Subject: feed pushing robot for dairy barns

Hello,

We build barn equipment and sell it through dealers to dairy farms. Cows push their roughage out of reach all day, and the farmer shoves it back by hand, at night too. We want a driverless battery-powered feed pusher to do this. We expect to build 400 a year.

It drives along the feed fence, which may be on its left or its right, and moves the feed toward it. A run is up to 300 m, must be done within half an hour, and comes round every two hours, day and night. A heap can resist with 600 N. On the way to its dock the robot climbs 15% ramps and must leave the feed it passes lying. It needs 40 mm clear under it on flat floors. It must pass gates 1.5 m wide and rails 1.2 m high, and weigh no more than 750 kg, because of slatted floors.

Our dock exists: two sprung contacts, 810 and 850 mm above the floor, give 24 V and 25 A and press with 40 N together. Our floors hold 125 kHz transponders, readable up to 70 mm above the floor.

Cows and people will stand in its way. From first touch it must stop within 30 mm and press with no more than 200 N. Neither that stop nor the emergency stop may depend on software. People will also lean on its top near the edge, with 400 N.

Barns run from -20 to 40 °C, with dust and ammonia, and the robot is hosed down at low pressure. No grease may reach the feed. Dealers lift it off the truck by one hook. Two people must be able to change the batteries in the barn with hand tools.

We are a sheet-metal and welding shop. Large steel moulds and press dies are out at this volume, and two fitters build each machine.

The designer's answer:

**1. What the alley asks of the drives**

- Speed: 300 m in 30 minutes needs 10 m/min. I take 12 m/min (0.2 m/s), so a run lasts 25 minutes.
- Pushing: 600 N of feed plus 2% rolling drag on 689 kg (135 N) asks 735 × 0.125 / 2 = 46 Nm at each wheel.
- Climbing 15%: 1,003 + 135 N asks 71 Nm at each wheel. This case sets the drives' rated torque.

Two 165 W gearmotors at 200:1 give 80 Nm each on 250 mm wheels. With a castor in front, the robot turns on the spot.

**2. The fence may be on either side, so a turning drum pushes**

A slanted blade serves one hand only, and a V-shaped one sends half the feed away from the fence. A drum that turns about a vertical axis changes hand when its motor reverses. It is 1,150 mm across and turns at 5 rpm, so its rim runs at 0.3 m/s, faster than the robot drives. A 600 N heap that rubs at 0.7 asks 600 × 0.7 × 0.575 = 242 Nm. A 192 W motor through 600:1 gives 270 Nm.

The drag of 420 N also acts sideways, 650 mm ahead of the axle. To hold the line against it, one wheel needs 420 × 0.65 / 0.7 × 0.125 = 49 Nm more, 95 Nm in all. That is above the rated 80 Nm, but below the drives' peak of 130 Nm.

**3. The drum is held at its rim, and the chassis stands inside it**

Feed at the hem pushes with 600 N and drags with 420 N, together 732 N, and that 691 mm below the drum's running ring, which makes 506 Nm of tilt. Two hub bearings 100 mm apart would each take over 5 kN and block the middle. Instead, a stainless ring with a 940 mm bore runs between three support rollers and three hold-down rollers. Three more rollers centre it. The worst support roller takes about 1.0 kN: 694 N from tilt and 314 N of drum weight. A centring roller sees up to 1.4 kN: the pinion's 505 N can add to the heap's 732 N, and two rollers hold that push at an angle. The open middle lets posts and cables pass up to the hood.

**4. The big gear runs dry**

Grease is barred, so the 204-tooth internal gear is acetal and its 17-tooth pinion is stainless. The 400 Nm peak puts 784 N on the teeth. In one piece, the ring would shrink 529 × 95e-6 × 40 = 2 mm in radius against its steel seat at -20 °C. I split it into twelve segments, each dowelled at its middle, with 1 mm between them. At 40 °C a segment grows about 0.5 mm.

**5. The shell carries the torque**

Three 6 mm uprights alone would bend at about 330 MPa under 270 Nm (162 N each over 523 mm, fixed at both ends, and taken at the upper end, where they are 21 mm wide), which is past the yield of 304. So the 1.5 mm panels are screwed to the top hoop as well as to the skirt band, and the drum works as a tube. Rubber skirts 10 mm thick hang below, 2 mm off the floor, and can be let down 13 mm as they wear.

**6. Only the drum is raised**

Raising the whole robot asks 6.8 kN. The drum with its carrier weighs about 153 kg and asks 1.5 kN, so one self-locking 2.5 kN actuator lifts it 70 mm. The carrier slides on three ground posts in dry polymer bushes. If each post took a third of the tilt whole, it would see 169 Nm / 2,572 mm³ = 66 MPa.

The stroke comes from the ramp. With the axle at the foot of a 15% ramp, the drum's rear hem drops 74 mm. It has 71 mm, so the slit rubber brushes the floor by 3 mm.

**7. Ballast keeps the castor down**

The centre of gravity lies about 110 mm ahead of the axle and 370 mm high, by estimate. A 15% climb moves its line back 55 mm. Without ballast it would start only about 30 mm ahead, and the castor would lift. Nine 40 mm steel plates of 23 kg go under the deck, eight in front and one behind. One fitter can lift each.

The 30 mm wheel axles are C45. On the climb a wheel carries about 2.9 kN, 80 mm outside its bearing: 232 Nm / 2,651 mm³ = 88 MPa.

**8. The hood feels the touch**

The whole hood floats on two crossed pairs of shafts, 35 mm each way lengthways and 15 mm sideways. Springs hold it centred with 92 N (1.83 N/mm × 50 mm). An inductive switch trips after 5 mm. The robot runs on 9 mm until the brakes bite and 7 mm more, 21 mm in all, with the spring at 92 + 1.83 × 21 = 130 N.

Plain rubber mounts lose. To stay under 200 N at 21 mm they would trip at 48 N, and on a ramp the hood, about 30 kg, already leans with 44 N, so a small jolt would stop the robot. The dock's 40 N doesn't move the hood either.

**9. Power, stop and cables**

- Two 12 V, 110 Ah AGM batteries. At 600 W a run takes about 10 Ah, and the dock can return 39 Ah before the next.
- Two stainless strips in the hood's nose meet the dock. An ideal diode keeps battery voltage off them.
- Each output of the touch switch runs through a contact of the stop button to its own relay. The two relays in series hold the contactor, the brakes and the drivers' enable inputs.
- The transponder reader hangs on plastic legs at 55 mm, between the 40 and 70 mm limits.
- No wire runs on the drum. The drum motor's lead and the hood's leads have slack loops, and split cable entries take leads with their ends on.

**Making**

- Frame and carrier: laser-cut S235 with tabs in slots, welded, powder-coated. Carrier sleeves are bored after welding, to the posts' pitch.
- Drum: 304, laser-cut and rolled. The ring's bore is milled after welding.
- Rollers turned, gear segments milled, both from acetal.
- Hood rotomoulded in HDPE with 6 mm walls, lid thermoformed in ABS. Neither needs a large steel mould. Only the small lamp lens is injection moulded.
- Skirts cut with a steel-rule die.
- Bought: gearmotors, wheels, castor, actuator, bearings, shafts, batteries, drivers, sensors, control box.

**Assembly and service**

1. Posts and castor on the frame; ballast laid on with the frame on its back.
2. Wheel drives, reader, batteries, control box, actuator.
3. Carrier over the posts, then the drum cage; upper and centring rollers; gear mesh set.
4. Skirts and panels.
5. Top plate, slide, tray, hood, lid.

For a battery, 13 screws free one drum panel, which takes its middle hoop along. The top screws are reached in the gap at the hood's nose or tail as the drum is turned.

**Check against the brief**

- Run time: met, 25 minutes. Two-hour cycle: met by calculation, if your dock's 24 V is nominal: the batteries charge at about 28 V. Does it give that?
- 600 N heap: met at the drum, 242 of 270 Nm. To be tested at the wheels: one may see 95 Nm, over its rated 80 Nm and under its peak of 130 Nm. How long the motors bear that at 40 °C must be worked out first; if too briefly, they must be larger.
- Either side: met.
- 15% ramp: met on torque, 71 of 80 Nm; the hem brushes at the foot.
- Feed left lying: met on the flat for layers up to 55 mm, where the reader hangs; the hem rises to 72 mm. Missed at the foot of a ramp, where the hem touches the floor: does feed lie there? If so, the lift needs 3 mm more stroke, plus the layer's height.
- Clearance: met, 50 mm under the steel band behind the skirts; apart from the wheels, only the rubber hangs lower. Transponders: met, 55 mm.
- Width: met, 1,320 mm with the hood's play. Height: met, 1,063 mm.
- Mass: met as drawn, 689 of 750 kg, which leaves 61 kg for the changes still open.
- Dock: met, strip centres at 810.5 and 849.5 mm.
- Stop within 30 mm and 200 N: to be tested for a touch square to the nose; 21 mm and 130 N calculated, without friction or the hood's inertia. To be tested for a touch that slants up to 70°, calculated in the same way: at 45° both springs yield and add up to about 160 N, and at 58° the hood uses up its 15 mm sideways (5 + 16 / tan 58°) before the lengthways spring yields, at 92 / cos 58° = 174 N. This sets the springs' length: 20 mm longer when free, they would hold the hood with 128 N and reach 128 / cos 58° = 242 N. Their 92 N is still twice the hood's lean on a ramp. Missed on distance beyond 70°, which is the outer 39 mm on each side: the hood must slide 5 mm sideways before the switch trips, so the robot runs 5 × tan 70° + 16 = 30 mm at 70° and farther beyond, and whatever pushes the hood aside by less than 5 mm doesn't stop it at all. The force there stays at about 120 N. The detector named below must cover these edges too. Missed down a 15% ramp, where the hood's 44 N lean adds to the lengthways spring: a square touch sees 174 N, but one at 58° (92 + 44) / cos 58° = 257 N. The hood needs more than 15 mm of play sideways and, as the robot brakes over a longer distance there, weaker springs, both to be worked out. To be tested for a touch from the side as the robot turns on the spot: the nearly round hood has its middle only 75 mm ahead of the axle, so while the wheels, 350 mm out, run on 16 mm, it moves 16 × 75 / 350 = 3.4 mm sideways and needs 5 + 3.4 = 8.4 of its 15 mm. Missed for anything lower than 697 mm, such as a lying calf, which the hood can't feel. A presence detector at the nose, wired straight to the two relays, must stop the robot before the drum arrives; whether it tells a body from a heap and from the dock, without software, has to be tested. This detector, the lift's longer stroke, the hood's wider play and weaker springs, and the stronger slide and tray for the 400 N lean aren't in the model that follows yet; all hold up its release.
- Stops without software: met. The price is that a robot pressed against a fixed obstacle can't back off by itself: someone must release its brakes and push it. Does that suit your night runs?
- 400 N lean: missed. A slide bearing rated 1 kN sees 0.9 to 1.1 kN, depending on how stiff the tray is. The hood's lip may move up to 27 mm toward a drum 32 mm away, and would rub if the hood were also pushed aside. Slide units of 2 kN on longer shafts and a stiffer tray, still to be worked out, must cure both.
- -20 to 40 °C: to be tested. The bushes' 0.2 mm press loses 0.13 mm at -20 °C.
- Dust and ammonia: not shown. Ammonia can crack stressed brass, so the contact bushes, the hinges' inserts and the touch switch must be stainless or be proved in barn air. Dust on the open gear has to be tested.
- Hosing: to be tested. The control box with its buzzer is IP65, but a jet aimed up between hood and drum reaches the gear, the battery poles and the charge diode's studs. Rubber caps cover poles and studs. The wheel brakes and encoders still need a protection class.
- No grease: met, dry gear and sealed bearings.
- One hook: to be tested. An M20 eye under the lid. A 12 mm top plate in S355 would see 229 MPa, only 1.5 against yield before any jerk. At 16 mm, with the 9 kg that this adds, it sees 229 × (12/16)² × 689/680 = 131 MPa, which leaves 2.7.
- Battery change: met in geometry, to be tried in a barn.
- No large steel moulds or press dies: met. Two fitters: to be tested, with a hoist, as the ballasted frame that they turn over weighs more than 300 kg.

The hood stands 70 mm outside the drum, so against a wall higher than 697 mm a strip of feed stays.

design.py (build123d, millimetres) builds the pieces and their assembly, and ends with product, the parts list, where each made piece names the folder of its shop programs. Its other words: bodies: what moves as one, the first standing still; joins: how the copies of a body hold; joints: a tree, each at 0 in the pose drawn; stops: copies that meet at the end of a range; couples: gears, screws, belts and cables; followers: pushed along until they touch; rolls: how it runs on the floor; springs: their two ends; cables: drawn only; order: each copy with the way it comes from, and how far; show: about six seconds of the product at work; along: threaded on before the wire is fixed; yearly: how many are made in a year; spec: the ratings, loads, sizes and flows of such a product; drives: what moves each axis; tools: tool points with their payload; unit: two parts of one bought reducer or screw. Part 1 of 4:

FILE: design.py
"""Feed pushing barn robot. The front is -y, its left +x; the origin lies on the floor under the drum's axis."""

import math
from functools import cache

from build123d import *


# Drum
DRUM_R, PANEL_T, PANELS, SEAM_GAP, SEAM_AT = 575, 1.5, 3, 4, 246.5
PANEL_Z, DRUM_TOP, NOTCH_W, NOTCH_H = 113, 720, 2, 38
LOW_SCREW_Z, MID_SCREW_Z = 140, 483
TOP_SCREW_Z = 708  # behind the hood's lip
LOW_SCREW_IN, MID_SCREW_IN = 1.6, 2.6  # degrees from a seam
SKIRTS, SKIRT_T, SKIRT_Z, SKIRT_TOP, SKIRT_GAP, SKIRT_WEAR = 6, 10, 2, 170, 4, 13
SKIRT_SLOT, SKIRT_NUT_D, SKIRT_NUT_L, SKIRT_PILOT_D = 12.5, 13, 9, 11  # the skirts hang on weld nuts, which limit the rubber's squeeze
FLAPS, SLIT_W, SLIT_TOP = 3, 6, 60
CLAMP_T, CLAMP_Z, CLAMP_TOP = 5, 50, 165  # the band backs the skirt to 48 above its hem
HOOP_W, HOOP_T, HOOP_GAP, HOOP_LUG_HALF, UPRIGHT_T, UPRIGHT_R, UPRIGHT_END_R = 36, 8, 2, 5, 6, 541, 552
RING_Z, RING_T, RING_R, RING_EDGE, RING_PLAY, GUIDE_PLAY = 688, 10, 470, 0.5, 0.5, 0.3
MODULE, RING_TEETH, PINION_TEETH, GEAR_TIP, GEAR_PLAY, PINION_PLAY, ROOT_R = 5, 204, 17, 0.8, 0.5, 0.2, 2.7  # the ring's tips are shortened to 0.8 module
SEGMENTS, SEGMENT_GAP, GEAR_T, GEAR_W, GEAR_R, GEAR_REBATE_R, GEAR_FLANK_R = 12, 1, 25, 20, 540, 519, 514.7
GEAR_BOLT_R, GEAR_SCREW_AT, GEAR_DOWEL_AT, GEAR_THREAD, DOWEL_D, DOWEL_L, DOWEL_DEEP = 529, 10.5, 3, 17, 6, 20, 13
PANEL_SPAN, SKIRT_SPAN, SEGMENT_SPAN = 360 / PANELS, 360 / SKIRTS, 360 / SEGMENTS
PANEL_R = DRUM_R - PANEL_T
SKIRT_R = PANEL_R - SKIRT_T
CLAMP_R = PANEL_R - SKIRT_NUT_L
HOOP_R = PANEL_R - HOOP_T
HOOP_Z = DRUM_TOP - HOOP_W / 2
RING_TOP = RING_Z + RING_T
GEAR_TIP_R = MODULE * (RING_TEETH / 2 - GEAR_TIP)
MID_SCREWS = [MID_SCREW_IN, PANEL_SPAN / 2, PANEL_SPAN - MID_SCREW_IN]
TOP_SCREWS = [MID_SCREW_IN, *(k * PANEL_SPAN / 4 for k in (1, 2, 3)), PANEL_SPAN - MID_SCREW_IN]
SKIRT_SCREWS = [LOW_SCREW_IN, SKIRT_SPAN / 2, SKIRT_SPAN - LOW_SCREW_IN]
LOW_SCREWS = [start + a for start in (0, SKIRT_SPAN) for a in SKIRT_SCREWS]

# Hood
HOOD_HALF, HOOD_STRETCH, HOOD_WALL = 645, 15, 6
HOOD_EDGE_Z, HOOD_EDGE_HALF, HOOD_EDGE_R, HOOD_MOUTH_R = 697, 617, 14, 607
CREASE_Z, BAND_LEAN, SHOULDER_Z, SHOULDER_RISE, SHOULDER_R, HOOD_TOP = 770, 1, 888, 72, 22, 1006
LAND_HALF, LAND_Y, LAND_REACH, LAND_FULL, DOME_SWELL = 222, 130, 410, 3.5, 1.6
HATCH_W, HATCH_L, HATCH_R, HATCH_Y, KERB_H, KERB_W, KERB_SLOPE = 200, 510, 60, 125, 6, 25, 20
NOSE_Y, RECESS_R, RELIEF_R, RECESS_RIB, RECESS_PLAY, RECESS_DEEP, RECESS_SLOPE = -30, 625, 628, 4, 0.5, 6, 25
STRIP_Z, STRIP_W, STRIP_T, STRIP_PITCH, STRIP_HALF, STRIP_SCREW_AT, STRIP_END_R = 830, 31, 2, 39, 23, 20, 30
CONTACT_HOLE, CONTACT_D, CONTACT_L, CONTACT_FLANGE_D, CONTACT_FLANGE_T, FOAM_T, CONE_T = 13, 10, 8, 22, 3, 3, 1.2

# Lid, lamp and stop button
LID_HALF, LID_FRONT, LID_WAIST, LID_REAR, LID_BOW, LID_CORNER = 172, -245, -20, 510, 35, 20
LID_Z, LID_TOP, LID_CROWN, LID_EDGE_R, LID_SHEET, LID_WALL = 1006.6, 1018, 1027.7, 11, 4, 3.8
CROWN_ROWS = [(26, -1), (55, 4.5), (85, 8.2), (115, LID_CROWN - LID_TOP)]  # inset from the edge, height over the margin
HINGE_X, HINGE_Z, HINGE_YS, HINGE_W, LID_OPENS = 181, 1024, (5, 400), 36, 105
LID_SCREW_X, HINGE_FOOT_X, LEAF_PITCH, TAB_Y, TAB_W, TAB_T, CATCH_X, CATCH_W = 152, 197, 18, 190, 34, 2, -179, 10
LIP_L, LIP_RISE, TAB_R = 22, 20, 5
INSERT_HOLE = 5.5  # for the hinges' flanged inserts
LENS_Y, LENS_W, LENS_L, LENS_H, LENS_FOOT, LENS_TOP_W, LENS_TOP_L, LENS_WALL = 345, 54, 190, 32, 7, 36, 156, 2.5
LENS_STEP, LENS_DRAFT, FLUTES, FLUTE_PITCH, FLUTE_R, FLUTE_H, FLUTE_L = 1.5, 2, 3, 8, 4, 0.8, 128
GATE_Z, GATE_PAD_W, GATE_PAD_H, GATE_SLOPE = 3, 14, 5, 15  # the lens is gated at its rear end, above the gasket
GASKET_T, GASKET_SQUEEZED, GASKET_W, LAMP_HOLE, LAMP_SCREW_L = 3, 2, 4.5, 3.7, 32
LENS_BOSS_D, LENS_PILOT, LENS_LEAD_D, LENS_LEAD_L = 7, 2.8, 4.2, 16
GASKET_OUTLINE = LENS_W + 2, LENS_L + 2, 15
LAMP_W, LAMP_L, LAMP_SCREW_Y, LAMP_LEAD_Y, BOARD_T, CLIP_Y, CLIP_DROP = 32, 150, 66, -50, 1.6, 240, 9
STOP_Y, STOP_HOLE, STOP_COLLAR_D, STOP_COLLAR_H, STOP_TRAVEL = 82, 22.3, 92, 14, 4  # hole for a 22 mm IEC 60947-5-1 button

# Frame and wheels
DECK_Z, DECK_T, DECK_R = 265, 12, 520
AXLE_Y, TRACK, WHEEL_R, WHEEL_W, RIM_R, HUB_L, TREADS = 75, 700, 125, 100, 95, 70, 18
CHEEK_X, CHEEK_T, CHEEK_HALF, CHEEK_Z, SPIGOT_D = 237, 15, 130, 62, 80
RIB_T, RIB_Z, RIB_OFF = 10, 130, 105
TENON_W, TENON_H, TENON_PLAY, CLEVIS_TENON_W, CHEEK_TENONS, RIB_TENONS = 26, 8, 0.2, 20, (-113, 113), (-160, 160)  # welded plates stand in slots
GEARBOX_BOLTS, BEARING_BOLTS, WELL_X, WELL_HALF = (144, 76), (83, 83), (96, 230), 92  # UCF206: M10 on a square of 83
GEARBOX_L, MOTOR_AT, MOTOR_D, MOTOR_TOP, BRAKE_H, ENCODER_H, WHEEL_RATIO = 106, (-56, 18), 92, 225, 38, 30, 200
AXLE_D, AXLE_X, COLLAR_D, OUTPUT_END_X, INNER_RING_X, LOCK_SCREW_X = 30, 129, 40, 250, (254, 292), 287.5  # only the flange bearing holds the axle endwise
KEY_W, KEY_H, KEY_L, KEY_DEEP, KEY_XS = 8, 7, 50, 4, (180, 335)  # DIN 6885 A 8 x 7
END_WASHER_D, END_WASHER_T, LOCK_WASHER_T = 44, 6, 2
CASTOR_Y, CASTOR_R, CASTOR_H, CASTOR_TRAIL, CASTOR_PLATE, CASTOR_BOLTS = -400, 100, 245, 45, (135, 110), (105, 80)
BALLAST_T, BALLAST_EDGE, BALLAST_BOLT_R, BALLAST_BOLT_AT, BALLAST_STACKS = 40, 160, 420, 12, [(315, 4), (225, 4), (90, 1)]
READER_Y, READER_Z, READER_H, LEG_X, LEG_D, READER_LEAD_AT, GROMMET_D, GYRO_Y, GYRO_SCREW = -140, 55, 30, 50, 30, (-310, -115), 22, 85, 30
AXLE_THREAD, POST_THREAD, PLASTIC_THREAD, AXLE_PLAY, SPIGOT_PLAY, SEAT_LEAD = 24, 26, 20, 0.02, 0.04, 1
DECK_TOP = DECK_Z + DECK_T
LEG_L = DECK_Z - READER_Z - READER_H
WHEEL_X = (TRACK - WHEEL_W) / 2
AXLE_L = WHEEL_X + HUB_L - 1 - AXLE_X

# Lift and carrier
LIFT, POST_D, POST_PLAY, POST_SPIGOT_D, POST_SPIGOT_L, POSTS_AT = 70, 30, 0.3, 20, 9, [(330, 30), (330, 150), (300, 270)]
CARRIER_Z, CARRIER_T, CARRIER_HALF, CARRIER_RIM, SPOKE_W = 602, 10, 420, 70, 100
SPOKE_RIB_H, SPOKE_RIB_T, SPOKE_RIB_OFF, SPOKE_RIB_END, SPOKE_TENONS = 45, 8, 32, 438, (130, 390)
SLEEVE_D, SLEEVE_PILOT_D, SLEEVE_SEAT, SLEEVE_Z, SLEEVE_L, BUSH_L, BUSH_FLANGE, OVERRUN = 50, 45, 34, 564, 144, 18, 2, 3
BUSH_PRESS, BUSH_BORE = 0.2, 30.3  # as sold: it keeps its grip in frost, and its bore closes as it is pressed in
CLEVIS_GAP, CLEVIS_T, CLEVIS_W, CLEVIS_H, CLEVIS_HOLE, PIN_D, PIN_GROOVE_D, EYE_W = 26, 10, 44, 28, 12.2, 12, 9, 25
PIN_HEAD_D, PIN_HEAD_H, PIN_GROOVE_W, PIN_TIP = 18, 4, 1.2, 5
ROLLER_D, ROLLER_W, ROLLER_LIP, ROLLER_THROAT = 70, 24, 4, 40
BEARING_D, BEARING_OD, BEARING_W, CIRCLIP_D, CIRCLIP_GROOVE, BEARING_PRESS = 20, 47, 14, 49.5, 1.85, 0.2  # 6204 bearing, DIN 472 circlip
ECCENTRIC, PIN_HEX, LUG_R, LUG_T, LUG_W, SUPPORT_R, SUPPORTS_AT, GUIDES_AT = 2, 27, 448, 12, 56, 474, (30, 150, 270), (90, 210, 330)
BRACKET_T, BRACKET_HALF, BRACKET_H, BRACKET_FOOT, BRACKET_L, BRACKET_BOLTS = 4, 56, 34, 104, 100, (56, 168)
DRUM_MOTOR_D, DRUM_MOTOR_L, DRUM_SPIGOT_D, DRUM_MOTOR_PCD, DRUM_SHAFT_D, DRUM_SHAFT_L = 81, 230, 50, 65, 19, 39
PINION_Z, PINION_HUB_D, PINION_HUB_L, PINION_W, PINION_KEY, PINION_KEY_L, PINION_KEYWAY = 646, 45, 14, 26, 6, 32, 12.3  # DIN 6885 A 6 x 6
CARRIER_TOP = CARRIER_Z + CARRIER_T
PINION_X = MODULE * (RING_TEETH - PINION_TEETH) / 2
SUPPORT_Z, HOLD_Z = RING_Z - ROLLER_D / 2, RING_TOP + RING_PLAY + ROLLER_D / 2
GUIDE_R, GUIDE_Z = RING_R - GUIDE_PLAY - ROLLER_D / 2, RING_Z + (RING_T - ROLLER_W) / 2
SLEEVE_PILOT_L = CARRIER_TOP - SLEEVE_Z
SUPPORT_PIN_L, GUIDE_PIN_L = SUPPORT_R + ROLLER_LIP - LUG_R - LUG_T, GUIDE_Z + ROLLER_LIP - CARRIER_TOP
LOW_PIN_Z, HIGH_PIN_Z = DECK_TOP + CLEVIS_H, CARRIER_Z - CLEVIS_H
DRUM_MOTOR_Z = CARRIER_TOP + BRACKET_H - BRACKET_T

# Top plate and the hood's cross slide
# The hood trips its switch after 5 of travel, at 101 N. From 0.2 m/s the robot runs on 9 until the brakes bite and 7 more, of the 30 that are left.
TOP_Z, TOP_T = SLEEVE_Z + SLEEVE_L + BUSH_FLANGE + LIFT + OVERRUN, 16
EYE_Y, EYE_POST_D, EYE_POST_L, EYE_THREAD = -40, 40, 128, 34
X_FLOAT, Y_FLOAT, SLIDE_Y, ROD_D, ROD_L, X_ROD_OFF, Y_ROD_OFF, SLIDE_OFF = 15, 35, 60, 20, 440, 210, 90, 149
HOLDER_W, HOLDER_L, HOLDER_H, HOLDER_AXIS, HOLDER_SCREW, HOLDER_FOOT, HOLDER_NECK, PINCH_Y, PINCH_Z = 60, 20, 51, 31, 21, 10, 30, 10, 46  # SK20 shaft support
BLOCK_W, BLOCK_L, BLOCK_H, BLOCK_AXIS, BLOCK_SCREW = 60, 32, 50, 25, 22.5  # compact linear ball bearing unit for a 20 shaft
SPRING_D, SPRING_WIRE, SPRING_COILS, SPRING_FREE, SPRING_L = 29, 3, 22, 226, 176
PLUNGER_W, PLUNGER_H, PLUNGER_DIP, PLUNGER_BORE, PLUNGER_PLAY = 40, 55, 6, 20.25, 1
CROSS_T, TRAY_T, TRAY_HALF, TRAY_FLANGE, TRAY_Y, TRAY_SCREW_X, TRAY_SCREW_YS = 8, 3, 128, 172, (-130, 385), 150, (-50, 110, 290)
TARGET_D, TARGET_GAP, TARGET_THREAD, SENSOR_Y, SENSOR_GAP = 10, 13, 15, 105, 1.5
ISOLATOR_AT, JUNCTION_AT, JUNCTION, JUNCTION_SCREW, HANDLE_AT, HANDLE_SCREW = (-62, 103), (-60, 157), (70, 36, 34), 22, (-80, -32), 28
TERMINAL_Y, TERMINAL_L = 297, 150
PLUG_AT, PLUG_L, PLUG_OUT, PLUG_W, PLUG_H, PLUG_POLES, PLUG_WINDOW = (18, 53), 48, 33, 35, 16, 16, (56, 28)  # SB50 connector
ENTRY, ENTRY_HOLE, ENTRY_BOLTS, RISER_X, TRAY_ENTRY_Y, TRAY_ENTRY_H = (147, 58, 17), (112, 36), (130, 32), -310, 95, 40  # cut-out of a 24-pole industrial connector
WAYS = {"charge plus": (-50, -9), "charge minus": (-34, -9), "battery": (-4, -9), "feed": (20, -9), "loom": (50, -9), "left release": (-50, 9), "right release": (-38, 9)}
LOOP_OUT, LOOP_RISE = 35, 100  # the belly of the leads' slack loop, from the top plate's entry
BRACE_T, BRACE_TOP, BRACE_HALF, BRACE_NOSE, BRACE_SEAT, BRACE_TENON_H, PAD_L, PAD_WALL = 4, 985, 145, 25, 50, 3, 40, 5
FRONT_CRANK, REAR_CRANK = 13, 22  # eight ends carry the dome, about evenly spaced
FRONT_WING, REAR_WING, FRONT_ARM, REAR_ARM = (420, 920, 17), (445, 940, 13), (460, 921, 19), (200, 988, 14)  # length, and the height and slope of the pad's seat
SLIDE_Z = TOP_Z + TOP_T
X_HOLD_OFF, Y_HOLD_OFF = (SLIDE_OFF + (BLOCK_L + HOLDER_L) / 2 + travel for travel in (X_FLOAT, Y_FLOAT))
PLUNGER_L, PLUNGER_FOOT = SLIDE_OFF - (BLOCK_L + SPRING_L) / 2, -HOLDER_AXIS - PLUNGER_DIP
CROSS_Z = SLIDE_Z + HOLDER_AXIS + BLOCK_AXIS
CROSS_TOP = CROSS_Z + CROSS_T
TRAY_Z = CROSS_TOP + HOLDER_AXIS + BLOCK_AXIS
TARGET_L = TRAY_Z - TARGET_GAP - SLIDE_Z
ARM_X, BRACE_MIDDLE = TRAY_HALF - TRAY_T / 2, (TRAY_Z + BRACE_TOP) / 2
TRAY_TOP = TRAY_Z + TRAY_T
POST_L = TOP_Z - DECK_TOP

# Batteries and control box
BATTERY, BATTERY_GAP, BATTERY_Y, POLE_X, POLE_Y, POLE_H = (330, 175, 220), 24, 277, 130, -52, 6
POLE_CAP_D, POLE_CAP_BORE, POLE_CAP_GRIP, POLE_CAP_H = 26, 21.6, 5, 11
PAN_T, PAN_H, PAN_SCREW, BAR_W, BAR_H, BAR_WALL, BAR_Y, BAR_HALF, TIE_X, TIE_L = 2, 30, 50, 30, 20, 2, 290, 375, 358, 270
BOX, BOX_WALL, BOX_Y, MOUNT_H, MOUNT_AT, BOX_SCREWS, CHASSIS_T = (500, 210, 135), 3, -172, 20, (432, 172), (476, 186), 6
DRIVERS_AT, DRIVER_SCREW = [(160, 50, 0), (-160, 50, 180), (160, -43, 180)], 55
CONTACTOR_AT, FUSES_AT, BUS_AT, EAR, DIODE_AT = (-180, -56), (-60, -56), (50, -56), 34, (-390, 242)
BOARD_AT, BOARD_W, BOARD_L, BOARD_SCREWS, SPACER_H = (0, 38), 180, 110, [(x, y) for x in (-84, 0, 84) for y in (-49, 49)], 10
SOCKETS = {"left brake": (66, 28), "lift": (40, 32), "gyro": (-36, 30), "right brake": (-66, 28), "reader": (-70, 10), "loom": (-68, -12),
           "contactor": (-66, -34), "drivers": (71, -12), "supply": (60, -36), "buzzer": (18, 34)}
PORT_IN, POWER_PLUG_L, SIGNAL_PLUG_L = 9, 45, 35
SOCKET_H, BUZZER_X, BUZZER_Z, BUZZER_L = 8, 60, 410, 16
THICK, THIN, FINE = 9, 5, 3  # cable diameters
BATTERY_Z, BOX_Z = DECK_TOP + PAN_T, DECK_TOP + MOUNT_H
BATTERY_TOP, FLOOR_Z = BATTERY_Z + BATTERY[2], BOX_Z + BOX_WALL + CHASSIS_T

EDGE_BREAK = 0.3  # brushed on the cut edges that a hand meets
PITCH = {3: 0.5, 4: 0.7, 5: 0.8, 6: 1, 8: 1.25, 10: 1.5, 16: 2, 20: 2.5}
CLEAR = {3: 3.4, 4: 4.5, 5: 5.5, 6: 6.6, 8: 9, 10: 11, 16: 18}
UP, CUT = (Align.CENTER, Align.CENTER, Align.MIN), Mode.SUBTRACT
ALONG_X, ALONG_Y, FLIP = Location(Plane.YZ), Location(Plane.ZX), Rot(180, 0, 0)


def polar(r, angle):
    return r * math.cos(math.radians(angle)), r * math.sin(math.radians(angle))


def corners(w, l, x=0, y=0):
    return [(x + i * w / 2, y + j * l / 2) for i in (-1, 1) for j in (-1, 1)]


def radial(angle, r, z):
    """A place on the drum's axis system whose z points outward."""
    return Rot(0, 0, angle) * Pos(r, 0, z) * ALONG_X


def end_angle(gap, r):
    return math.degrees(math.asin(gap / 2 / r))


POSTS = [polar(*p) for p in POSTS_AT]
BALLAST_BOLTS = {at: [polar(BALLAST_BOLT_R, at + s * BALLAST_BOLT_AT) for s in (-1, 1)] for at, _ in BALLAST_STACKS}
SEGMENTS_AT = [180 / RING_TEETH + k * SEGMENT_SPAN for k in range(SEGMENTS)]
SEGMENT_BOLTS, SEGMENT_DOWELS = ([polar(GEAR_BOLT_R, s * off) for s in (-1, 1)] for off in (GEAR_SCREW_AT, GEAR_DOWEL_AT))
GEAR_BOLTS_AT, GEAR_DOWELS_AT = ([a + s * off for a in SEGMENTS_AT for s in (-1, 1)] for off in (GEAR_SCREW_AT, GEAR_DOWEL_AT))
RING_BOLTS, RING_DOWELS = ([polar(GEAR_BOLT_R, (a - SEAM_AT) % PANEL_SPAN - PANEL_SPAN / 2) for a in angles[:len(angles) // PANELS]] for angles in (GEAR_BOLTS_AT, GEAR_DOWELS_AT))
GUIDE_BOLTS = [(Rot(0, 0, a) * Pos(GUIDE_R, ECCENTRIC)).position for a in GUIDES_AT]
TIES = [(-TIE_X, BAR_Y), (TIE_X, BAR_Y)]
EARS = [(0, -EAR), (0, EAR)]
DIODE_SCREWS = [(DIODE_AT[0] + x, DIODE_AT[1] + y) for x, y in EARS]
X_HOLDS, X_SLIDES = corners(2 * X_HOLD_OFF, 2 * X_ROD_OFF, 0, SLIDE_Y), corners(2 * SLIDE_OFF, 2 * X_ROD_OFF, 0, SLIDE_Y)
Y_HOLDS, Y_SLIDES = corners(2 * Y_ROD_OFF, 2 * Y_HOLD_OFF, 0, SLIDE_Y), corners(2 * Y_ROD_OFF, 2 * SLIDE_OFF, 0, SLIDE_Y)
X_HOLD_SCREWS, X_SLIDE_SCREWS = ([(x, y + s * off) for x, y in at for s in (-1, 1)] for at, off in ((X_HOLDS, HOLDER_SCREW), (X_SLIDES, BLOCK_SCREW)))
Y_HOLD_SCREWS, Y_SLIDE_SCREWS = ([(x + s * off, y) for x, y in at for s in (-1, 1)] for at, off in ((Y_HOLDS, HOLDER_SCREW), (Y_SLIDES, BLOCK_SCREW)))
X_SPRING, Y_SPRING = Pos(0, SLIDE_Y + X_ROD_OFF), Pos(Y_ROD_OFF, SLIDE_Y) * Rot(0, 0, 90)
TRAY_SCREWS = [(s * TRAY_SCREW_X, y) for s in (-1, 1) for y in TRAY_SCREW_YS]
PLUG_SCREWS = [(PLUG_AT[0] - 26, PLUG_AT[1] + s * 9.5) for s in (-1, 1)]
ISOLATOR_EARS, JUNCTION_EARS, HANDLE_EARS = [(0, -24), (0, 24)], [(-JUNCTION_SCREW, 0), (JUNCTION_SCREW, 0)], [(0, -HANDLE_SCREW), (0, HANDLE_SCREW)]
UNIT_SCREWS = corners(75, 75, 0, TERMINAL_Y) + [(x + i, y + j) for (x, y), ears in ((ISOLATOR_AT, ISOLATOR_EARS), (JUNCTION_AT, JUNCTION_EARS), (HANDLE_AT, HANDLE_EARS)) for i, j in ears]  # VESA 75
LEAF_SCREWS, FOOT_SCREWS = ([(x, y + s * LEAF_PITCH / 2) for y in HINGE_YS for s in (-1, 1)] for x in (LID_SCREW_X, HINGE_FOOT_X))
TAB_SCREWS, CATCH_SCREWS = ([(x, TAB_Y + s * LEAF_PITCH / 2) for s in (-1, 1)] for x in (-LID_SCREW_X, CATCH_X))
LAMP_SCREWS = [(0, LENS_Y + s * LAMP_SCREW_Y) for s in (-1, 1)]
STRIP_SCREWS = [Pos(0, NOSE_Y) * radial(270 + s * STRIP_SCREW_AT, RECESS_R, STRIP_Z + k * STRIP_PITCH / 2) for s in (-1, 1) for k in (1, -1)]
EAR_SCREWS = [(x + s * DRIVER_SCREW, y) for x, y, _ in DRIVERS_AT for s in (-1, 1)] + [(x + i, y + j) for x, y in (CONTACTOR_AT, FUSES_AT, BUS_AT) for i, j in EARS]
SPACERS = [(BOARD_AT[0] + x, BOARD_AT[1] + y) for x, y in BOARD_SCREWS]
MOTOR_Z = WHEEL_R + MOTOR_TOP
POWER_X, POWER_Z, BRAKE_X, BRAKE_Z, ENCODER_X, ENCODER_Z, LOW_X, LOW_Z = 124, 392, 90, MOTOR_Z + 20, 60, MOTOR_Z + 58, 48, 360
RIGHT_PORT_YS, LEFT_PORT_YS = [BOX_Y - 82, BOX_Y - 51, BOX_Y + 20], [BOX_Y + DRIVERS_AT[2][1], BOX_Y + 4]
rear_wall = lambda x, z: Pos(x, BOX_Y + BOX[1] / 2, z) * ALONG_Y
side_wall = lambda s, y, z: Pos(s * BOX[0] / 2, y, z) * Rot(0, 90 * s, 0)
POWER_PORTS = [rear_wall(s * POWER_X, POWER_Z) for s in (1, -1)] + [side_wall(1, y, POWER_Z) for y in LEFT_PORT_YS] + [side_wall(-1, y, POWER_Z) for y in RIGHT_PORT_YS]
BUZZER = Pos(BUZZER_X, BOX_Y - BOX[1] / 2, BUZZER_Z) * Rot(90, 0, 0)
SIGNAL_PORTS = [rear_wall(s * x, z) for s in (1, -1) for x, z in ((BRAKE_X, BRAKE_Z), (ENCODER_X, ENCODER_Z), (LOW_X, LOW_Z))] + [side_wall(-1, READER_LEAD_AT[1], LOW_Z)]


# Features, added to the part that is being built

def boss(d, z0, z1, *at, mode=Mode.ADD):
    with Locations(*[(x, y, z0) for x, y in at or [(0, 0)]]):
        Cylinder(d / 2, z1 - z0, align=UP, mode=mode)


def bore(d, z0, z1, *at):
    boss(d, z0, z1, *at, mode=CUT)


def block(x0, x1, y0, y1, z0, z1, mode=Mode.ADD):
    with Locations((x0, y0, z0)):
        Box(x1 - x0, y1 - y0, z1 - z0, align=Align.MIN, mode=mode)


def hexagon(flats, z0, z1, mode=Mode.ADD):
    with BuildSketch() as section:
        RegularPolygon(flats / 2, 6, major_radius=False)
    add(Pos(0, 0, z0) * extrude(section.sketch, z1 - z0, mode=Mode.PRIVATE), mode=mode)


def blind_thread(d, depth):
    """Tapped downward from the current places, drilled three pitches deeper."""
    bore(d, -depth, 0)
    drilled(d - PITCH[d], depth + 3 * PITCH[d])


def rims(part, d, *zs):
    """The circular edges of that diameter, at those heights."""
    return [e for e in part.edges().filter_by(GeomType.CIRCLE) if abs(2 * e.radius - d) < 0.01 and any(abs(e.arc_center.Z - z) < 0.01 for z in zs)]


def holes(d, *at):
    with Locations(*at):
        Circle(d / 2, mode=CUT)


def tenons(y, *xs, w=TENON_W, h=TENON_H):
    """Tabs on the edge that lies at y."""
    with Locations(*[(x, y) for x in xs]):
        Rectangle(w, 2 * h)


def mortises(w, t, *places):
    with Locations(*places):
        Rectangle(w + TENON_PLAY, t + TENON_PLAY, mode=CUT)


def drilled(d, depth):
    """Drilled downward from the current places."""
    bore(d, -depth, 0)
    with Locations((0, 0, -depth - 0.3 * d)):
        Cone(0, d / 2, 0.3 * d, align=UP, mode=CUT)


def rolled(r, t, z0, z1, start, end):
    """A strip rolled to the inner radius r, between two angles."""
    with BuildPart() as strip:
        with BuildSketch(Plane.XZ.rotated((0, 0, start))):
            with Locations((r, z0)):
                Rectangle(t, z1 - z0, align=Align.MIN)
        revolve(axis=Axis.Z, revolution_arc=end - start)
    return strip.part


def folded(line, t, y0, y1):
    """Sheet whose middle follows the line (x, z), bent to an inner radius of one thickness."""
    with BuildPart() as sheet:
        with BuildSketch(Plane.XZ.offset(-y1)):
            with BuildLine():
                FilletPolyline(*line, radius=1.5 * t)
            trace(line_width=t)
        extrude(amount=y1 - y0)
    return sheet.part


def hat_line(flange, half, base, rim, t):
    """A hat section: its base at one height, its two rims at another."""
    return [(-flange, rim), (t / 2 - half, rim), (t / 2 - half, base), (half - t / 2, base), (half - t / 2, rim), (flange, rim)]


def gear_outline(teeth, low, high, thick):
    """Involute teeth of that thickness on the pitch circle, between two radii: three points for each flank."""
    pitch, base = MODULE * teeth / 2, MODULE * teeth / 2 * math.cos(math.radians(20))
    roll = lambda r: math.tan(math.acos(base / r)) - math.acos(base / r)
    half = lambda r: math.degrees(thick / 2 / pitch + roll(pitch) - roll(max(r, base)))
    return [[polar(r, 360 * k / teeth + side * half(r)) for r in (low, (low + high) / 2, high)[::-side]] for k in range(teeth) for side in (-1, 1)]


# Hood

def oval(turn, half, z):
    return Vector(polar(half, turn)[0], polar(half + HOOD_STRETCH, turn)[1], z)


def crown(turn, t):
    """The hood's top: from the band (t = 0) round the shoulder (1) and over the dome to the level land (2)."""
    c, s = polar(1, turn)
    high = SHOULDER_Z + SHOULDER_RISE * ((1 + s) / 2) ** 2.5
    rim = oval(turn, HOOD_HALF - (high - CREASE_Z) * math.tan(math.radians(BAND_LEAN)), high)
    full = (abs(c) ** LAND_FULL + abs(s) ** LAND_FULL) ** (-1 / LAND_FULL)
    land = Vector(LAND_HALF * full * c, LAND_Y + LAND_REACH * full * s, HOOD_TOP)
    run, up = Vector(land.X - rim.X, land.Y - rim.Y, 0), Vector(0, 0, 1)
    way = run.normalized()
    bend = math.pi / 2 - math.atan(DOME_SWELL * (HOOD_TOP - high - SHOULDER_R) / (run.length - SHOULDER_R))
    shoulder = rim + (way * (1 - math.cos(bend * min(t, 1))) + up * math.sin(bend * min(t, 1))) * SHOULDER_R
    if t <= 1:
        return shoulder
    u, span = t - 1, (land - shoulder).length
    lower, upper = shoulder + (way * math.sin(bend) + up * math.cos(bend)) * (0.3 * span), land - way * (0.15 * span)
    return shoulder * (1 - u) ** 3 + lower * (3 * u * (1 - u) ** 2) + upper * (3 * u * u * (1 - u)) + land * u ** 3


def under_crown(turn, t, depth):
    if not depth or t == 2:
        return crown(turn, t) - Vector(0, 0, depth)
    normal = (crown(turn + 0.01, t) - crown(turn - 0.01, t)).cross(crown(turn, t + 0.0001) - crown(turn, t - 0.0001))
    return crown(turn, t) - normal.normalized() * depth


def section(point):
    return Wire([Edge.make_spline([point(turn) for turn in range(0, 360, 6)], periodic=True, parameters=list(range(61)))])


def hood_body(depth):
    """The hood as one solid, that far under its skin: lower edge, taper, band, shoulder and dome."""
    flare = math.atan((HOOD_HALF - HOOD_EDGE_HALF) / (CREASE_Z - HOOD_EDGE_Z))
    bend, r = math.pi / 2 - flare, HOOD_EDGE_R - depth
    heel = HOOD_EDGE_HALF - HOOD_EDGE_R * math.tan(bend / 2)
    edge = [section(lambda a: oval(a, heel + r * math.sin(bend * k / 4), HOOD_EDGE_Z + HOOD_EDGE_R - r * math.cos(bend * k / 4))) for k in range(5)]
    crease = section(lambda a: oval(a, HOOD_HALF - depth, CREASE_Z + depth * math.tan(flare / 2)))
    shoulder = [section(lambda a: under_crown(a, k / 5, depth)) for k in range(6)]
    dome = [shoulder[-1], *(section(lambda a: under_crown(a, 1 + k / 10, depth)) for k in range(1, 11))]
    zones = [edge, [edge[-1], crease], [crease, shoulder[0]], shoulder, dome]
    return Solid(Shell([Face(edge[0]), *(face for zone in zones for face in Shell.make_loft(zone).faces()), Face(dome[-1])])).fix()


def nose_pad(r, t, z0, z1, half, radius, rounded):
    """A band round the hood's nose, with its corners rounded at the heights named."""
    with BuildPart() as pad:
        add(rolled(r, t, z0, z1, 270 - half, 270 + half))
        fillet([e for e in pad.edges().filter_by(GeomType.LINE) if any(abs(e.center().Z - z) < 0.01 for z in rounded)], radius)
    return pad.part


def recess(r, z0, z1, radius, depth):
    """A shallow pocket in the nose with sloped sides, or the swelling that it makes that far under the skin."""
    slope = math.radians(RECESS_SLOPE)
    side = RECESS_DEEP / math.tan(slope)
    margin = RECESS_PLAY + side + depth * math.tan(slope / 2)
    low, high = z0 - margin, z1 + margin
    with BuildPart() as pocket:
        add(nose_pad(r - depth, 2 * RECESS_DEEP, low, high, STRIP_HALF + end_angle(2 * margin, r), radius + margin, [low, high]))
        floor = pocket.faces().sort_by(SortBy.AREA)[-2]
        chamfer(floor.edges(), side, RECESS_DEEP, reference=floor)
    return Pos(0, NOSE_Y) * pocket.part


@cache
def hood_moulding(depth):
    """The closed moulding, or the room that lies that far inside it."""
    reach, slope = (STRIP_PITCH + STRIP_W) / 2, math.radians(KERB_SLOPE)
    recesses = [recess(RELIEF_R, CREASE_Z - 30, STRIP_Z - 10, 3, depth), recess(RECESS_R, STRIP_Z - reach, STRIP_Z + reach, STRIP_END_R, depth)]
    rib = rolled(RECESS_R - 1, RELIEF_R - RECESS_R + 1, STRIP_Z - RECESS_RIB / 2, STRIP_Z + RECESS_RIB / 2, 269 - STRIP_HALF, 271 + STRIP_HALF)
    with BuildPart() as hood:
        add(hood_body(depth))
        for rise in (-1, KERB_H):  # a kerb round the hatch keeps the rain out
            margin = KERB_W - rise / math.tan(slope) - depth * math.tan(slope / 2)
            with BuildSketch(Plane.XY.offset(HOOD_TOP + rise - depth)):
                with Locations((0, HATCH_Y)):
                    RectangleRounded(HATCH_W + 2 * margin, HATCH_L + 2 * margin, HATCH_R + margin)
        loft(ruled=True)
        for pocket in recesses:
            add(pocket, mode=CUT)
        if not depth:
            add(Pos(0, NOSE_Y) * rib)
    return hood.part


@cache
def make_hood():
    with BuildPart() as hood:
        add(hood_moulding(0))
        add(hood_moulding(HOOD_WALL), mode=CUT)
        with BuildSketch(Plane.XY.offset(HOOD_EDGE_Z - 1)):
            SlotCenterToCenter(2 * HOOD_STRETCH, 2 * HOOD_MOUTH_R, rotation=90)
        extrude(amount=HOOD_WALL + 3, mode=CUT)
        with BuildSketch(Plane.XY.offset(HOOD_TOP - 1)):
            with Locations((0, HATCH_Y)):
                RectangleRounded(HATCH_W, HATCH_L, HATCH_R)
        extrude(amount=KERB_H + 2, mode=CUT)
        bore(CLEAR[6], HOOD_TOP - 10, HOOD_TOP + 1, *TRAY_SCREWS)
        bore(CLEAR[4], HOOD_TOP - 10, HOOD_TOP + 1, *CATCH_SCREWS)
        bore(INSERT_HOLE, HOOD_TOP - 10, HOOD_TOP + 1, *FOOT_SCREWS)
        with Locations(*STRIP_SCREWS):
            bore(CONTACT_HOLE, -HOOD_WALL - 2, 1)
    return hood.part


def make_charging_strip():
    with BuildPart() as strip:
        add(nose_pad(RECESS_R, STRIP_T, -STRIP_W / 2, STRIP_W / 2, STRIP_HALF, STRIP_END_R, [STRIP_W / 2]))
        with Locations(*[radial(270 + s * STRIP_SCREW_AT, RECESS_R, 0) for s in (-1, 1)]):
            bore(CLEAR[5], -1, STRIP_T + 1)
    return strip.part


def make_contact_bush():
    """Strip, bush and lug are clamped metal on metal; the hood's wall lies free between the strip and the flange."""
    with BuildPart() as bush:
        boss(CONTACT_D, 0, CONTACT_L)
        boss(CONTACT_FLANGE_D, CONTACT_L, CONTACT_L + CONTACT_FLANGE_T)
        bore(CLEAR[5], 0, CONTACT_L + CONTACT_FLANGE_T)
        chamfer(rims(bush, CONTACT_D, 0), 0.3)
    return bush.part


def lid_outline(inset, z, corner, rear_inset):
    half, rear = LID_HALF - inset, LID_REAR - rear_inset
    bow = LID_BOW * (half / LID_HALF) ** 2
    with BuildSketch(Plane.XY.offset(z)) as outline:
        with BuildLine():
            Line((-half, LID_WAIST), (-half, rear - bow))
            ThreePointArc((-half, rear - bow), (0, rear), (half, rear - bow))
            Line((half, rear - bow), (half, LID_WAIST))
            EllipticalCenterArc((0, LID_WAIST), LID_WAIST - LID_FRONT - inset, half, start_angle=-90, arc_size=180, rotation=-90)
        make_face()
        fillet(outline.vertices().sort_by(Axis.Y)[-2:], corner)
    return outline.sketch


@cache
def lid_body(depth, foot):
    """The lid as one solid, that far under its skin, carried down to the height foot."""
    r, lean = LID_EDGE_R - depth, math.radians(10)
    rows = [(LID_EDGE_R - r * math.cos(a), LID_TOP - LID_EDGE_R + r * math.sin(a)) for a in map(math.radians, (10, 30, 50, 70, 90))]
    rows.insert(0, (rows[0][0] - (rows[0][1] - foot) * math.tan(lean), foot))
    with BuildPart() as lid:
        for zone in (rows[:2], rows[1:]):
            loft([lid_outline(inset, z, LID_CORNER - inset, inset) for inset, z in zone])
        loft([lid_outline(inset, LID_TOP + rise - depth, LID_CORNER, inset / 2) for inset, rise in CROWN_ROWS])
    return lid.part


@cache
def make_lid():
    with BuildPart() as lid:
        add(lid_body(0, LID_Z))
        add(lid_body(LID_WALL, LID_Z - 2), mode=CUT)
        for d, at in LID_HOLES:
            bore(d, LID_Z + 3, LID_CROWN + 1, *at)
    return lid.part


LID_HOLES = [(STOP_HOLE, [(0, STOP_Y)]), (CLEAR[4], LEAF_SCREWS + TAB_SCREWS), (4, LAMP_SCREWS), (12, [(0, LENS_Y + LAMP_LEAD_Y)])]


def lens_body(depth, foot):
    """The lens as one solid, that far under its skin: an upright foot, a step, and a tapered top with flutes."""
    draft, step = math.tan(math.radians(LENS_DRAFT)), LENS_FOOT - depth
    lean = 2 * (LENS_FOOT * draft + LENS_STEP + depth)
    with BuildPart() as lens:
        for w, l, r, z in ((LENS_W - lean, LENS_L - lean, 14 - lean / 2, step), (LENS_TOP_W - 1.6 * depth, LENS_TOP_L - 1.3 * depth, 12 - depth, LENS_H - depth)):
            with BuildSketch(Plane.XY.offset(z)):
                RectangleRounded(w, l, r)
        loft(ruled=True)
        fillet(lens.edges().group_by(Axis.Z)[-1], 6 - depth)
        for z in (foot, step):
            with BuildSketch(Plane.XY.offset(z)):
                RectangleRounded(LENS_W - 2 * (z * draft + depth), LENS_L - 2 * (z * draft + depth), 14 - z * draft - depth)
        loft(ruled=True)
        if not depth:
            with BuildSketch(Plane.XY.offset(LENS_H + FLUTE_H - FLUTE_R)):
                SlotOverall(FLUTE_L, 2 * FLUTE_R, rotation=90)
                split(bisect_by=Plane.YZ)
            flute = revolve(axis=Axis((0, 0, LENS_H + FLUTE_H - FLUTE_R), (0, 1, 0)), mode=Mode.PRIVATE)
            with GridLocations(FLUTE_PITCH, 0, FLUTES, 1):
                add(flute)
    return lens.part


def gate_pad(top, reach=0):
    """The parting line steps up to the pad's crest, with draft both ways, so that the gate's vestige lies clear of the gasket."""
    draft, slope = math.tan(math.radians(LENS_DRAFT)), math.tan(math.radians(GATE_SLOPE))
    with BuildPart() as pad:
        for z in sorted({0, GATE_Z, top}):
            with BuildSketch(Plane.XY.offset(z)):
                with Locations((0, LENS_L / 2 - 1)):
                    Rectangle(GATE_PAD_W - 2 * z * slope, 1 + reach + (GATE_Z - abs(z - GATE_Z)) * draft, align=(Align.CENTER, Align.MIN))
        loft(ruled=True)
    return pad.part


def make_lens():
    with BuildPart() as lens:
        add(lens_body(0, 0))
        add(lens_body(LENS_WALL, -1), mode=CUT)
        add(gate_pad(GATE_PAD_H))
        foot, draft = BOARD_T - GASKET_SQUEEZED, math.tan(math.radians(0.6))
        high = LENS_H - LENS_WALL - foot
        with Locations((0, -LAMP_SCREW_Y, foot), (0, LAMP_SCREW_Y, foot)):  # bosses that clamp the board and set the gasket's squeeze
            Cone(LENS_BOSS_D / 2, LENS_BOSS_D / 2 + (high + 1) * draft, high + 1, align=UP)
            for d, deep in ((LENS_PILOT + 2 * LENS_LEAD_L * draft, high), (LENS_LEAD_D, LENS_LEAD_L)):
                Cone(d / 2, d / 2 - deep * draft, deep, align=UP, mode=CUT)
    return lens.part


def make_lens_gasket():
    with BuildSketch() as gasket:
        RectangleRounded(*GASKET_OUTLINE)
        offset(amount=-GASKET_W, mode=CUT)
    return flat(gasket.sketch, GASKET_T)


def flat(sketch, t):
    with BuildPart() as plate:
        extrude(sketch, t)
    return plate.part


TAB_ENDS = CATCH_X - CATCH_W / 2 - 1, 8 - LID_SCREW_X


def make_lid_tab():
    """It lies on the magnet; a finger goes under its lip."""
    bend = Plane((TAB_ENDS[0], 0, 2 * TAB_T), x_dir=(0, 0, -1), z_dir=(0, 1, 0))
    with BuildPart() as tab:
        with BuildSketch() as root:
            with Locations((TAB_ENDS[0], 0)):
                Rectangle(TAB_ENDS[1] - TAB_ENDS[0], TAB_W, align=(Align.MIN, Align.CENTER))
            fillet(root.vertices().group_by(Axis.X)[-1], TAB_R)
            holes(CLEAR[4], *[(x, y - TAB_Y) for x, y in TAB_SCREWS])
        extrude(amount=TAB_T)
        add(bend * rolled(TAB_T, TAB_T, -TAB_W / 2, TAB_W / 2, 0, LIP_RISE))
        with BuildSketch(Plane(Pos(bend.origin) * Rot(0, LIP_RISE, 0) * Pos(0, 0, -2 * TAB_T))) as lip:
            Rectangle(LIP_L, TAB_W, align=(Align.MAX, Align.CENTER))
            fillet(lip.vertices().group_by(Axis.X)[0], TAB_R)
        extrude(amount=TAB_T)
    return tab.part


def make_lamp_board():
    with BuildSketch() as board:
        RectangleRounded(LAMP_W, LAMP_L, 3)
        holes(LAMP_HOLE, (0, -LAMP_SCREW_Y), (0, LAMP_SCREW_Y))
    return flat(board.sketch, BOARD_T)


# Drum

def make_drum_panel():
    """Screwed to the top hoop, it carries the drive's torque and the feed's push between the running ring and the skirt."""
    end, notch = end_angle(SEAM_GAP, PANEL_R), end_angle(SEAM_GAP + 2 * NOTCH_W, PANEL_R)
    with BuildPart() as panel:
        add(rolled(PANEL_R, PANEL_T, PANEL_Z, DRUM_TOP, end, PANEL_SPAN - end))
        for start in (0, PANEL_SPAN - notch):
            add(rolled(PANEL_R - 1, PANEL_T + 2, PANEL_Z, PANEL_Z + NOTCH_H, start, start + notch), mode=CUT)
        chamfer([e for face in panel.faces().filter_by(GeomType.CYLINDER) for e in face.edges()], EDGE_BREAK)
        with Locations(*[radial(a, PANEL_R, z) for a, z in PANEL_HOLES]):
            bore(CLEAR[8], -1, PANEL_T + 1)
    return panel.part


LOW_HOLES, MID_HOLES, TOP_HOLES = [(a, LOW_SCREW_Z) for a in LOW_SCREWS], [(a, MID_SCREW_Z) for a in MID_SCREWS], [(a, TOP_SCREW_Z) for a in TOP_SCREWS]
PANEL_HOLES = LOW_HOLES + MID_HOLES + TOP_HOLES


def make_skirt():
    end = end_angle(SKIRT_GAP, SKIRT_R)
    with BuildPart() as skirt:
        add(rolled(SKIRT_R, SKIRT_T, SKIRT_Z, SKIRT_TOP, end, SKIRT_SPAN - end))
        with BuildSketch(*[Plane(radial(a, SKIRT_R - 1, LOW_SCREW_Z + SKIRT_WEAR / 2)) for a in SKIRT_SCREWS]):
            SlotCenterToCenter(SKIRT_WEAR, SKIRT_SLOT, rotation=90)  # let down as the rubber wears
        with BuildSketch(*[Plane(radial(k * SKIRT_SPAN / FLAPS, SKIRT_R - 1, 0)) for k in range(1, FLAPS)]):
            SlotOverall(2 * SLIT_TOP, SLIT_W, rotation=90)
        extrude(amount=SKIRT_T + 2, mode=CUT)
    return skirt.part


HOOP_END, MIDDLE_HOOP_END, CLAMP_END = end_angle(UPRIGHT_T + 0.1, HOOP_R), end_angle(2 * HOOP_GAP, HOOP_R), end_angle(UPRIGHT_T + 0.1, CLAMP_R - CLAMP_T)
LUG_SCREWS = [-MID_SCREW_IN, MID_SCREW_IN]


def make_hoop():
    """It is tapped after welding, above the running ring."""
    with BuildPart() as hoop:
        add(rolled(HOOP_R, HOOP_T, -HOOP_W / 2, HOOP_W / 2, HOOP_END, PANEL_SPAN - HOOP_END))
        with Locations(*[radial(a, PANEL_R, z - HOOP_Z) for a, z in TOP_HOLES]):
            bore(8, -HOOP_T - 1, 1)
    return hoop.part


def make_middle_hoop():
    """It stays on its panel by the middle screw and comes off with it, so that a battery passes with the drum down."""
    with BuildPart() as hoop:
        add(rolled(HOOP_R, HOOP_T, -HOOP_W / 2, HOOP_W / 2, MIDDLE_HOOP_END, PANEL_SPAN - MIDDLE_HOOP_END))
        for a, d in zip(MID_SCREWS, (CLEAR[8], 8, CLEAR[8])):
            with Locations(radial(a, PANEL_R, 0)):
                bore(d, -HOOP_T - 1, 1)
    return hoop.part


def make_hoop_lug():
    with BuildPart() as lug:
        add(rolled(HOOP_R - HOOP_T, HOOP_T, -HOOP_W / 2, HOOP_W / 2, -HOOP_LUG_HALF, HOOP_LUG_HALF))
        with Locations(*[radial(a, HOOP_R, 0) for a in LUG_SCREWS]):
            bore(8, -HOOP_T - 1, 1)
    return lug.part

def make_skirt_clamp():
    with BuildPart() as band:
        add(rolled(CLAMP_R - CLAMP_T, CLAMP_T, CLAMP_Z, CLAMP_TOP, CLAMP_END, PANEL_SPAN - CLAMP_END))
        chamfer(band.edges().filter_by(GeomType.CIRCLE), EDGE_BREAK)
        with Locations(*[radial(a, CLAMP_R, z) for a, z in LOW_HOLES]):
            bore(SKIRT_PILOT_D + TENON_PLAY, -CLAMP_T - 1, 1)
    return band.part


def make_upright():
    step, outer, inner = SKIRT_TOP + 5, PANEL_R - 0.1, SKIRT_R - 0.1
    with BuildSketch() as upright:
        Polygon((UPRIGHT_END_R, CLAMP_Z), (inner, CLAMP_Z), (inner, step), (outer, step), (outer, DRUM_TOP), (UPRIGHT_END_R, DRUM_TOP), (UPRIGHT_END_R, RING_Z - 35),
                (UPRIGHT_R, RING_Z - 75), (UPRIGHT_R, DECK_TOP), (UPRIGHT_END_R, DECK_TOP - 60), align=None)
        mortises(4 * HOOP_T, HOOP_W, (PANEL_R, MID_SCREW_Z))
    return flat(upright.sketch, UPRIGHT_T)


def ring_outline(bore_r):
    """A third of the running ring, with half an upright's notch at each end."""
    with BuildSketch() as third:
        Circle(HOOP_R - 0.1)
        Circle(bore_r, mode=CUT)
        Polygon((0, 0), *[polar(2 * DRUM_R, a) for a in (-PANEL_SPAN / 2, 0, PANEL_SPAN / 2)], align=None, mode=Mode.INTERSECT)
        mortises(2 * (DRUM_R - UPRIGHT_END_R), UPRIGHT_T, *[Rot(0, 0, s * PANEL_SPAN / 2) * Pos(DRUM_R, 0) for s in (-1, 1)])
    return third.sketch


def make_running_ring():
    """Three are welded into the cage; the gear's holes are then drilled in a jig, and the bore is milled true to them."""
    with BuildPart() as ring:
        extrude(ring_outline(RING_R), RING_T)
        chamfer(rims(ring, 2 * RING_R, 0, RING_T), RING_EDGE)
        bore(CLEAR[6], 0, RING_T, *RING_BOLTS)
        bore(DOWEL_D, 0, RING_T, *RING_DOWELS)
    return ring.part


GEAR_GAP = gear_outline(RING_TEETH, GEAR_TIP_R - 1, GEAR_FLANK_R, math.pi * MODULE / 2 + GEAR_PLAY)[:2]
GEAR_ROOT = Edge.make_tangent_arc(GEAR_GAP[0][-1], Edge.make_three_point_arc(*GEAR_GAP[0]) % 1, GEAR_GAP[1][0])
GAPS_AT = [360 * k / RING_TEETH - SEGMENT_SPAN / 2 for k in range(RING_TEETH // SEGMENTS + 1)]
SEGMENT_HALF = SEGMENT_SPAN / 2 - end_angle(SEGMENT_GAP, GEAR_BOLT_R)


def make_ring_gear():
    """A segment that runs dry. Dowelled at its middle, it grows toward both ends with the heat; the pinion's rim passes over its rebate."""
    with BuildSketch() as gap:
        with BuildLine():
            for flank in GEAR_GAP:
                ThreePointArc(*flank)
            add(GEAR_ROOT)
            Line(GEAR_GAP[1][-1], GEAR_GAP[0][0])
        make_face()
    with BuildPart() as gear:
        add(rolled(GEAR_TIP_R, GEAR_R - GEAR_TIP_R, 0, GEAR_T, -SEGMENT_HALF, SEGMENT_HALF))
        bore(2 * GEAR_REBATE_R, GEAR_W, GEAR_T)
        with BuildSketch():
            with Locations(*[Rot(0, 0, a) for a in GAPS_AT]):
                add(gap.sketch)
        extrude(amount=GEAR_W, mode=CUT)
        with Locations(*[(x, y, GEAR_T) for x, y in SEGMENT_BOLTS]):
            blind_thread(6, GEAR_THREAD)
        with Locations(*[(x, y, GEAR_T) for x, y in SEGMENT_DOWELS]):
            drilled(DOWEL_D, DOWEL_DEEP)
    return gear.part


# Frame

CLEVIS_FEET = [(s * (CLEVIS_GAP + CLEVIS_T) / 2, 0) for s in (-1, 1)]


def make_deck():
    with BuildSketch() as deck:
        Circle(DECK_R)
        with Locations(*[(s * sum(WELL_X) / 2, AXLE_Y) for s in (-1, 1)]):
            RectangleRounded(WELL_X[1] - WELL_X[0], 2 * WELL_HALF, 10, mode=CUT)
        mortises(CHEEK_T, TENON_W, *[(s * (CHEEK_X + CHEEK_T / 2), AXLE_Y + y) for s in (-1, 1) for y in CHEEK_TENONS])
        mortises(TENON_W, RIB_T, *[(x, AXLE_Y + s * (RIB_OFF + RIB_T / 2)) for s in (-1, 1) for x in RIB_TENONS])
        mortises(CLEVIS_T, CLEVIS_TENON_W, *CLEVIS_FEET)
        holes(16, *[p for pair in BALLAST_BOLTS.values() for p in pair])
        holes(POST_SPIGOT_D, *POSTS)
        holes(CLEAR[6], (-LEG_X, READER_Y), (LEG_X, READER_Y))
        holes(GROMMET_D, READER_LEAD_AT)
        holes(4, *DIODE_SCREWS)
        holes(8, *TIES)
        holes(6, *corners(*MOUNT_AT, 0, BOX_Y), (0, BATTERY_Y - PAN_SCREW), (0, BATTERY_Y + PAN_SCREW))
        holes(5, (0, GYRO_Y - GYRO_SCREW), (0, GYRO_Y + GYRO_SCREW))
    return flat(deck.sketch, DECK_T)


def make_cheek():
    with BuildPart() as cheek:
        with BuildSketch() as outline:
            with Locations((0, CHEEK_Z - WHEEL_R)):
                Rectangle(2 * CHEEK_HALF, DECK_Z - CHEEK_Z, align=(Align.CENTER, Align.MIN))
            chamfer(outline.vertices().group_by(Axis.Y)[0], 40)
            tenons(DECK_Z - WHEEL_R, *CHEEK_TENONS)
            Circle(SPIGOT_D / 2, mode=CUT)  # bored before welding, 65 from the nearest seam; each wheel's gearbox and bearing sit on one cheek
            holes(CLEAR[10], *corners(*GEARBOX_BOLTS))
            holes(10, *corners(*BEARING_BOLTS))
        extrude(amount=CHEEK_T)
        chamfer(rims(cheek, SPIGOT_D, 0), SEAT_LEAD)
    return cheek.part


def rib_outline():
    with BuildSketch() as rib:
        Rectangle(2 * CHEEK_X, DECK_Z - RIB_Z, align=(Align.CENTER, Align.MAX))
        chamfer(rib.vertices().group_by(Axis.Y)[-1], 10)
        tenons(0, *RIB_TENONS)
        with Locations((0, (RIB_Z - DECK_Z) / 2)):
            SlotOverall(300, 60, mode=CUT)
    return rib.sketch


def make_rib():
    with BuildPart() as rib:
        extrude(rib_outline(), RIB_T)
        chamfer([e for face in rib.faces().filter_by(Axis.Z) for e in face.edges()], EDGE_BREAK)
    return rib.part


def make_castor_pad():
    with BuildSketch() as pad:
        RectangleRounded(CASTOR_PLATE[0] + 25, CASTOR_PLATE[1] + 25, 10)
        holes(10, *corners(*CASTOR_BOLTS))
    return flat(pad.sketch, DECK_Z - CASTOR_H)


def make_clevis_lug():
    with BuildSketch() as lug:
        Rectangle(CLEVIS_W, CLEVIS_H, align=(Align.CENTER, Align.MAX))
        Circle(CLEVIS_W / 2)
        tenons(-CLEVIS_H, 0, w=CLEVIS_TENON_W)
        Circle(CLEVIS_HOLE / 2, mode=CUT)
    return flat(lug.sketch, CLEVIS_T)


def make_ballast_plate():
    with BuildSketch() as plate:
        Circle(DECK_R)
        with Locations(Pos(BALLAST_EDGE * math.sqrt(2), 0) * Rot(0, 0, -45)):
            Rectangle(DECK_R, DECK_R, align=Align.MIN, mode=Mode.INTERSECT)
        fillet(plate.vertices(), 15)
        holes(CLEAR[16], *[polar(BALLAST_BOLT_R, s * BALLAST_BOLT_AT) for s in (-1, 1)])
    return flat(plate.sketch, BALLAST_T)


def make_axle():
    with BuildPart() as axle:
        boss(AXLE_D - AXLE_PLAY, 0, AXLE_L)
        boss(COLLAR_D, INNER_RING_X[1] - AXLE_X, WHEEL_X - AXLE_X)
        chamfer(rims(axle, AXLE_D - AXLE_PLAY, 0, AXLE_L), 1)
        with Locations(Pos(0, 0, AXLE_L)):
            blind_thread(10, AXLE_THREAD)
        with BuildSketch(Plane.ZX.offset(AXLE_D / 2 - KEY_DEEP)):
            with Locations(*[(x - AXLE_X, 0) for x in KEY_XS]):
                SlotOverall(KEY_L, KEY_W)
        extrude(amount=KEY_H, mode=CUT)
    return axle.part


def make_end_washer():
    with BuildSketch() as washer:
        Circle(END_WASHER_D / 2)
        Circle(CLEAR[10] / 2, mode=CUT)
    return flat(washer.sketch, END_WASHER_T)


def make_reader_leg():
    with BuildPart() as leg:
        boss(LEG_D, 0, LEG_L)
        with Locations(FLIP, Pos(0, 0, LEG_L)):
            blind_thread(6, PLASTIC_THREAD)
    return leg.part


def make_post():
    with BuildPart() as post:
        boss(POST_D - POST_PLAY, 0, POST_L)  # the play takes up the pitch of three posts
        boss(POST_SPIGOT_D - SPIGOT_PLAY, -POST_SPIGOT_L, POST_L + POST_SPIGOT_L)
        chamfer(rims(post, POST_SPIGOT_D - SPIGOT_PLAY, -POST_SPIGOT_L, POST_L + POST_SPIGOT_L) + rims(post, POST_D - POST_PLAY, 0, POST_L), 0.8)
        with Locations(Pos(0, 0, -POST_SPIGOT_L) * FLIP, Pos(0, 0, POST_L + POST_SPIGOT_L)):
            blind_thread(10, POST_THREAD)
    return post.part


def plunger_slots(place, travel):
    """Their outer ends hold the spring's preload."""
    length = PLUNGER_L + travel + PLUNGER_PLAY
    with Locations(*[place * Pos(s * (SPRING_L / 2 + PLUNGER_L - length / 2), 0) for s in (-1, 1)]):
        Rectangle(length, PLUNGER_W + PLUNGER_PLAY, mode=CUT)


def make_top_plate():
    (side, back), front, wing = POSTS[0], POSTS[2][1], ROD_L / 2 + 10
    near, far = SLIDE_Y - X_ROD_OFF - 45, SLIDE_Y + X_ROD_OFF + 45
    with BuildSketch() as plate:
        Polygon((-45, front - 40), (45, front - 40), (wing, near), (side + 45, back), (wing, far), (-wing, far), (-side - 45, back + 20), (RISER_X - 40, -ENTRY[0] / 2 - 15), (-wing, near), align=None)
        fillet(plate.vertices(), 25)
        with Locations(*[(s * 150, SLIDE_Y) for s in (-1, 1)]):
            RectangleRounded(140, 220, 30, mode=CUT)
        with Locations((RISER_X, 0)):
            RectangleRounded(*ENTRY_HOLE[::-1], 3, mode=CUT)
        plunger_slots(X_SPRING, X_FLOAT)
        holes(POST_SPIGOT_D, *POSTS)
        holes(21, (0, EYE_Y))
        holes(CLEAR[6], (0, SENSOR_Y))
        holes(6, *X_HOLD_SCREWS)
        holes(5, *corners(*ENTRY_BOLTS[::-1], RISER_X))
    return flat(plate.sketch, TOP_T)


def make_eye_post():
    """It lifts the eye through the hood's tray, where a hook reaches it."""
    with BuildPart() as post:
        boss(EYE_POST_D, 0, EYE_POST_L)
        with Locations(FLIP, Pos(0, 0, EYE_POST_L)):
            blind_thread(20, EYE_THREAD)
    return post.part


PAN_HALF = BATTERY[1] / 2 + 2 * PAN_T
PAN_LINE = [(-PAN_HALF, PAN_H), (-PAN_HALF, PAN_T / 2), (PAN_HALF, PAN_T / 2), (PAN_HALF, PAN_H)]
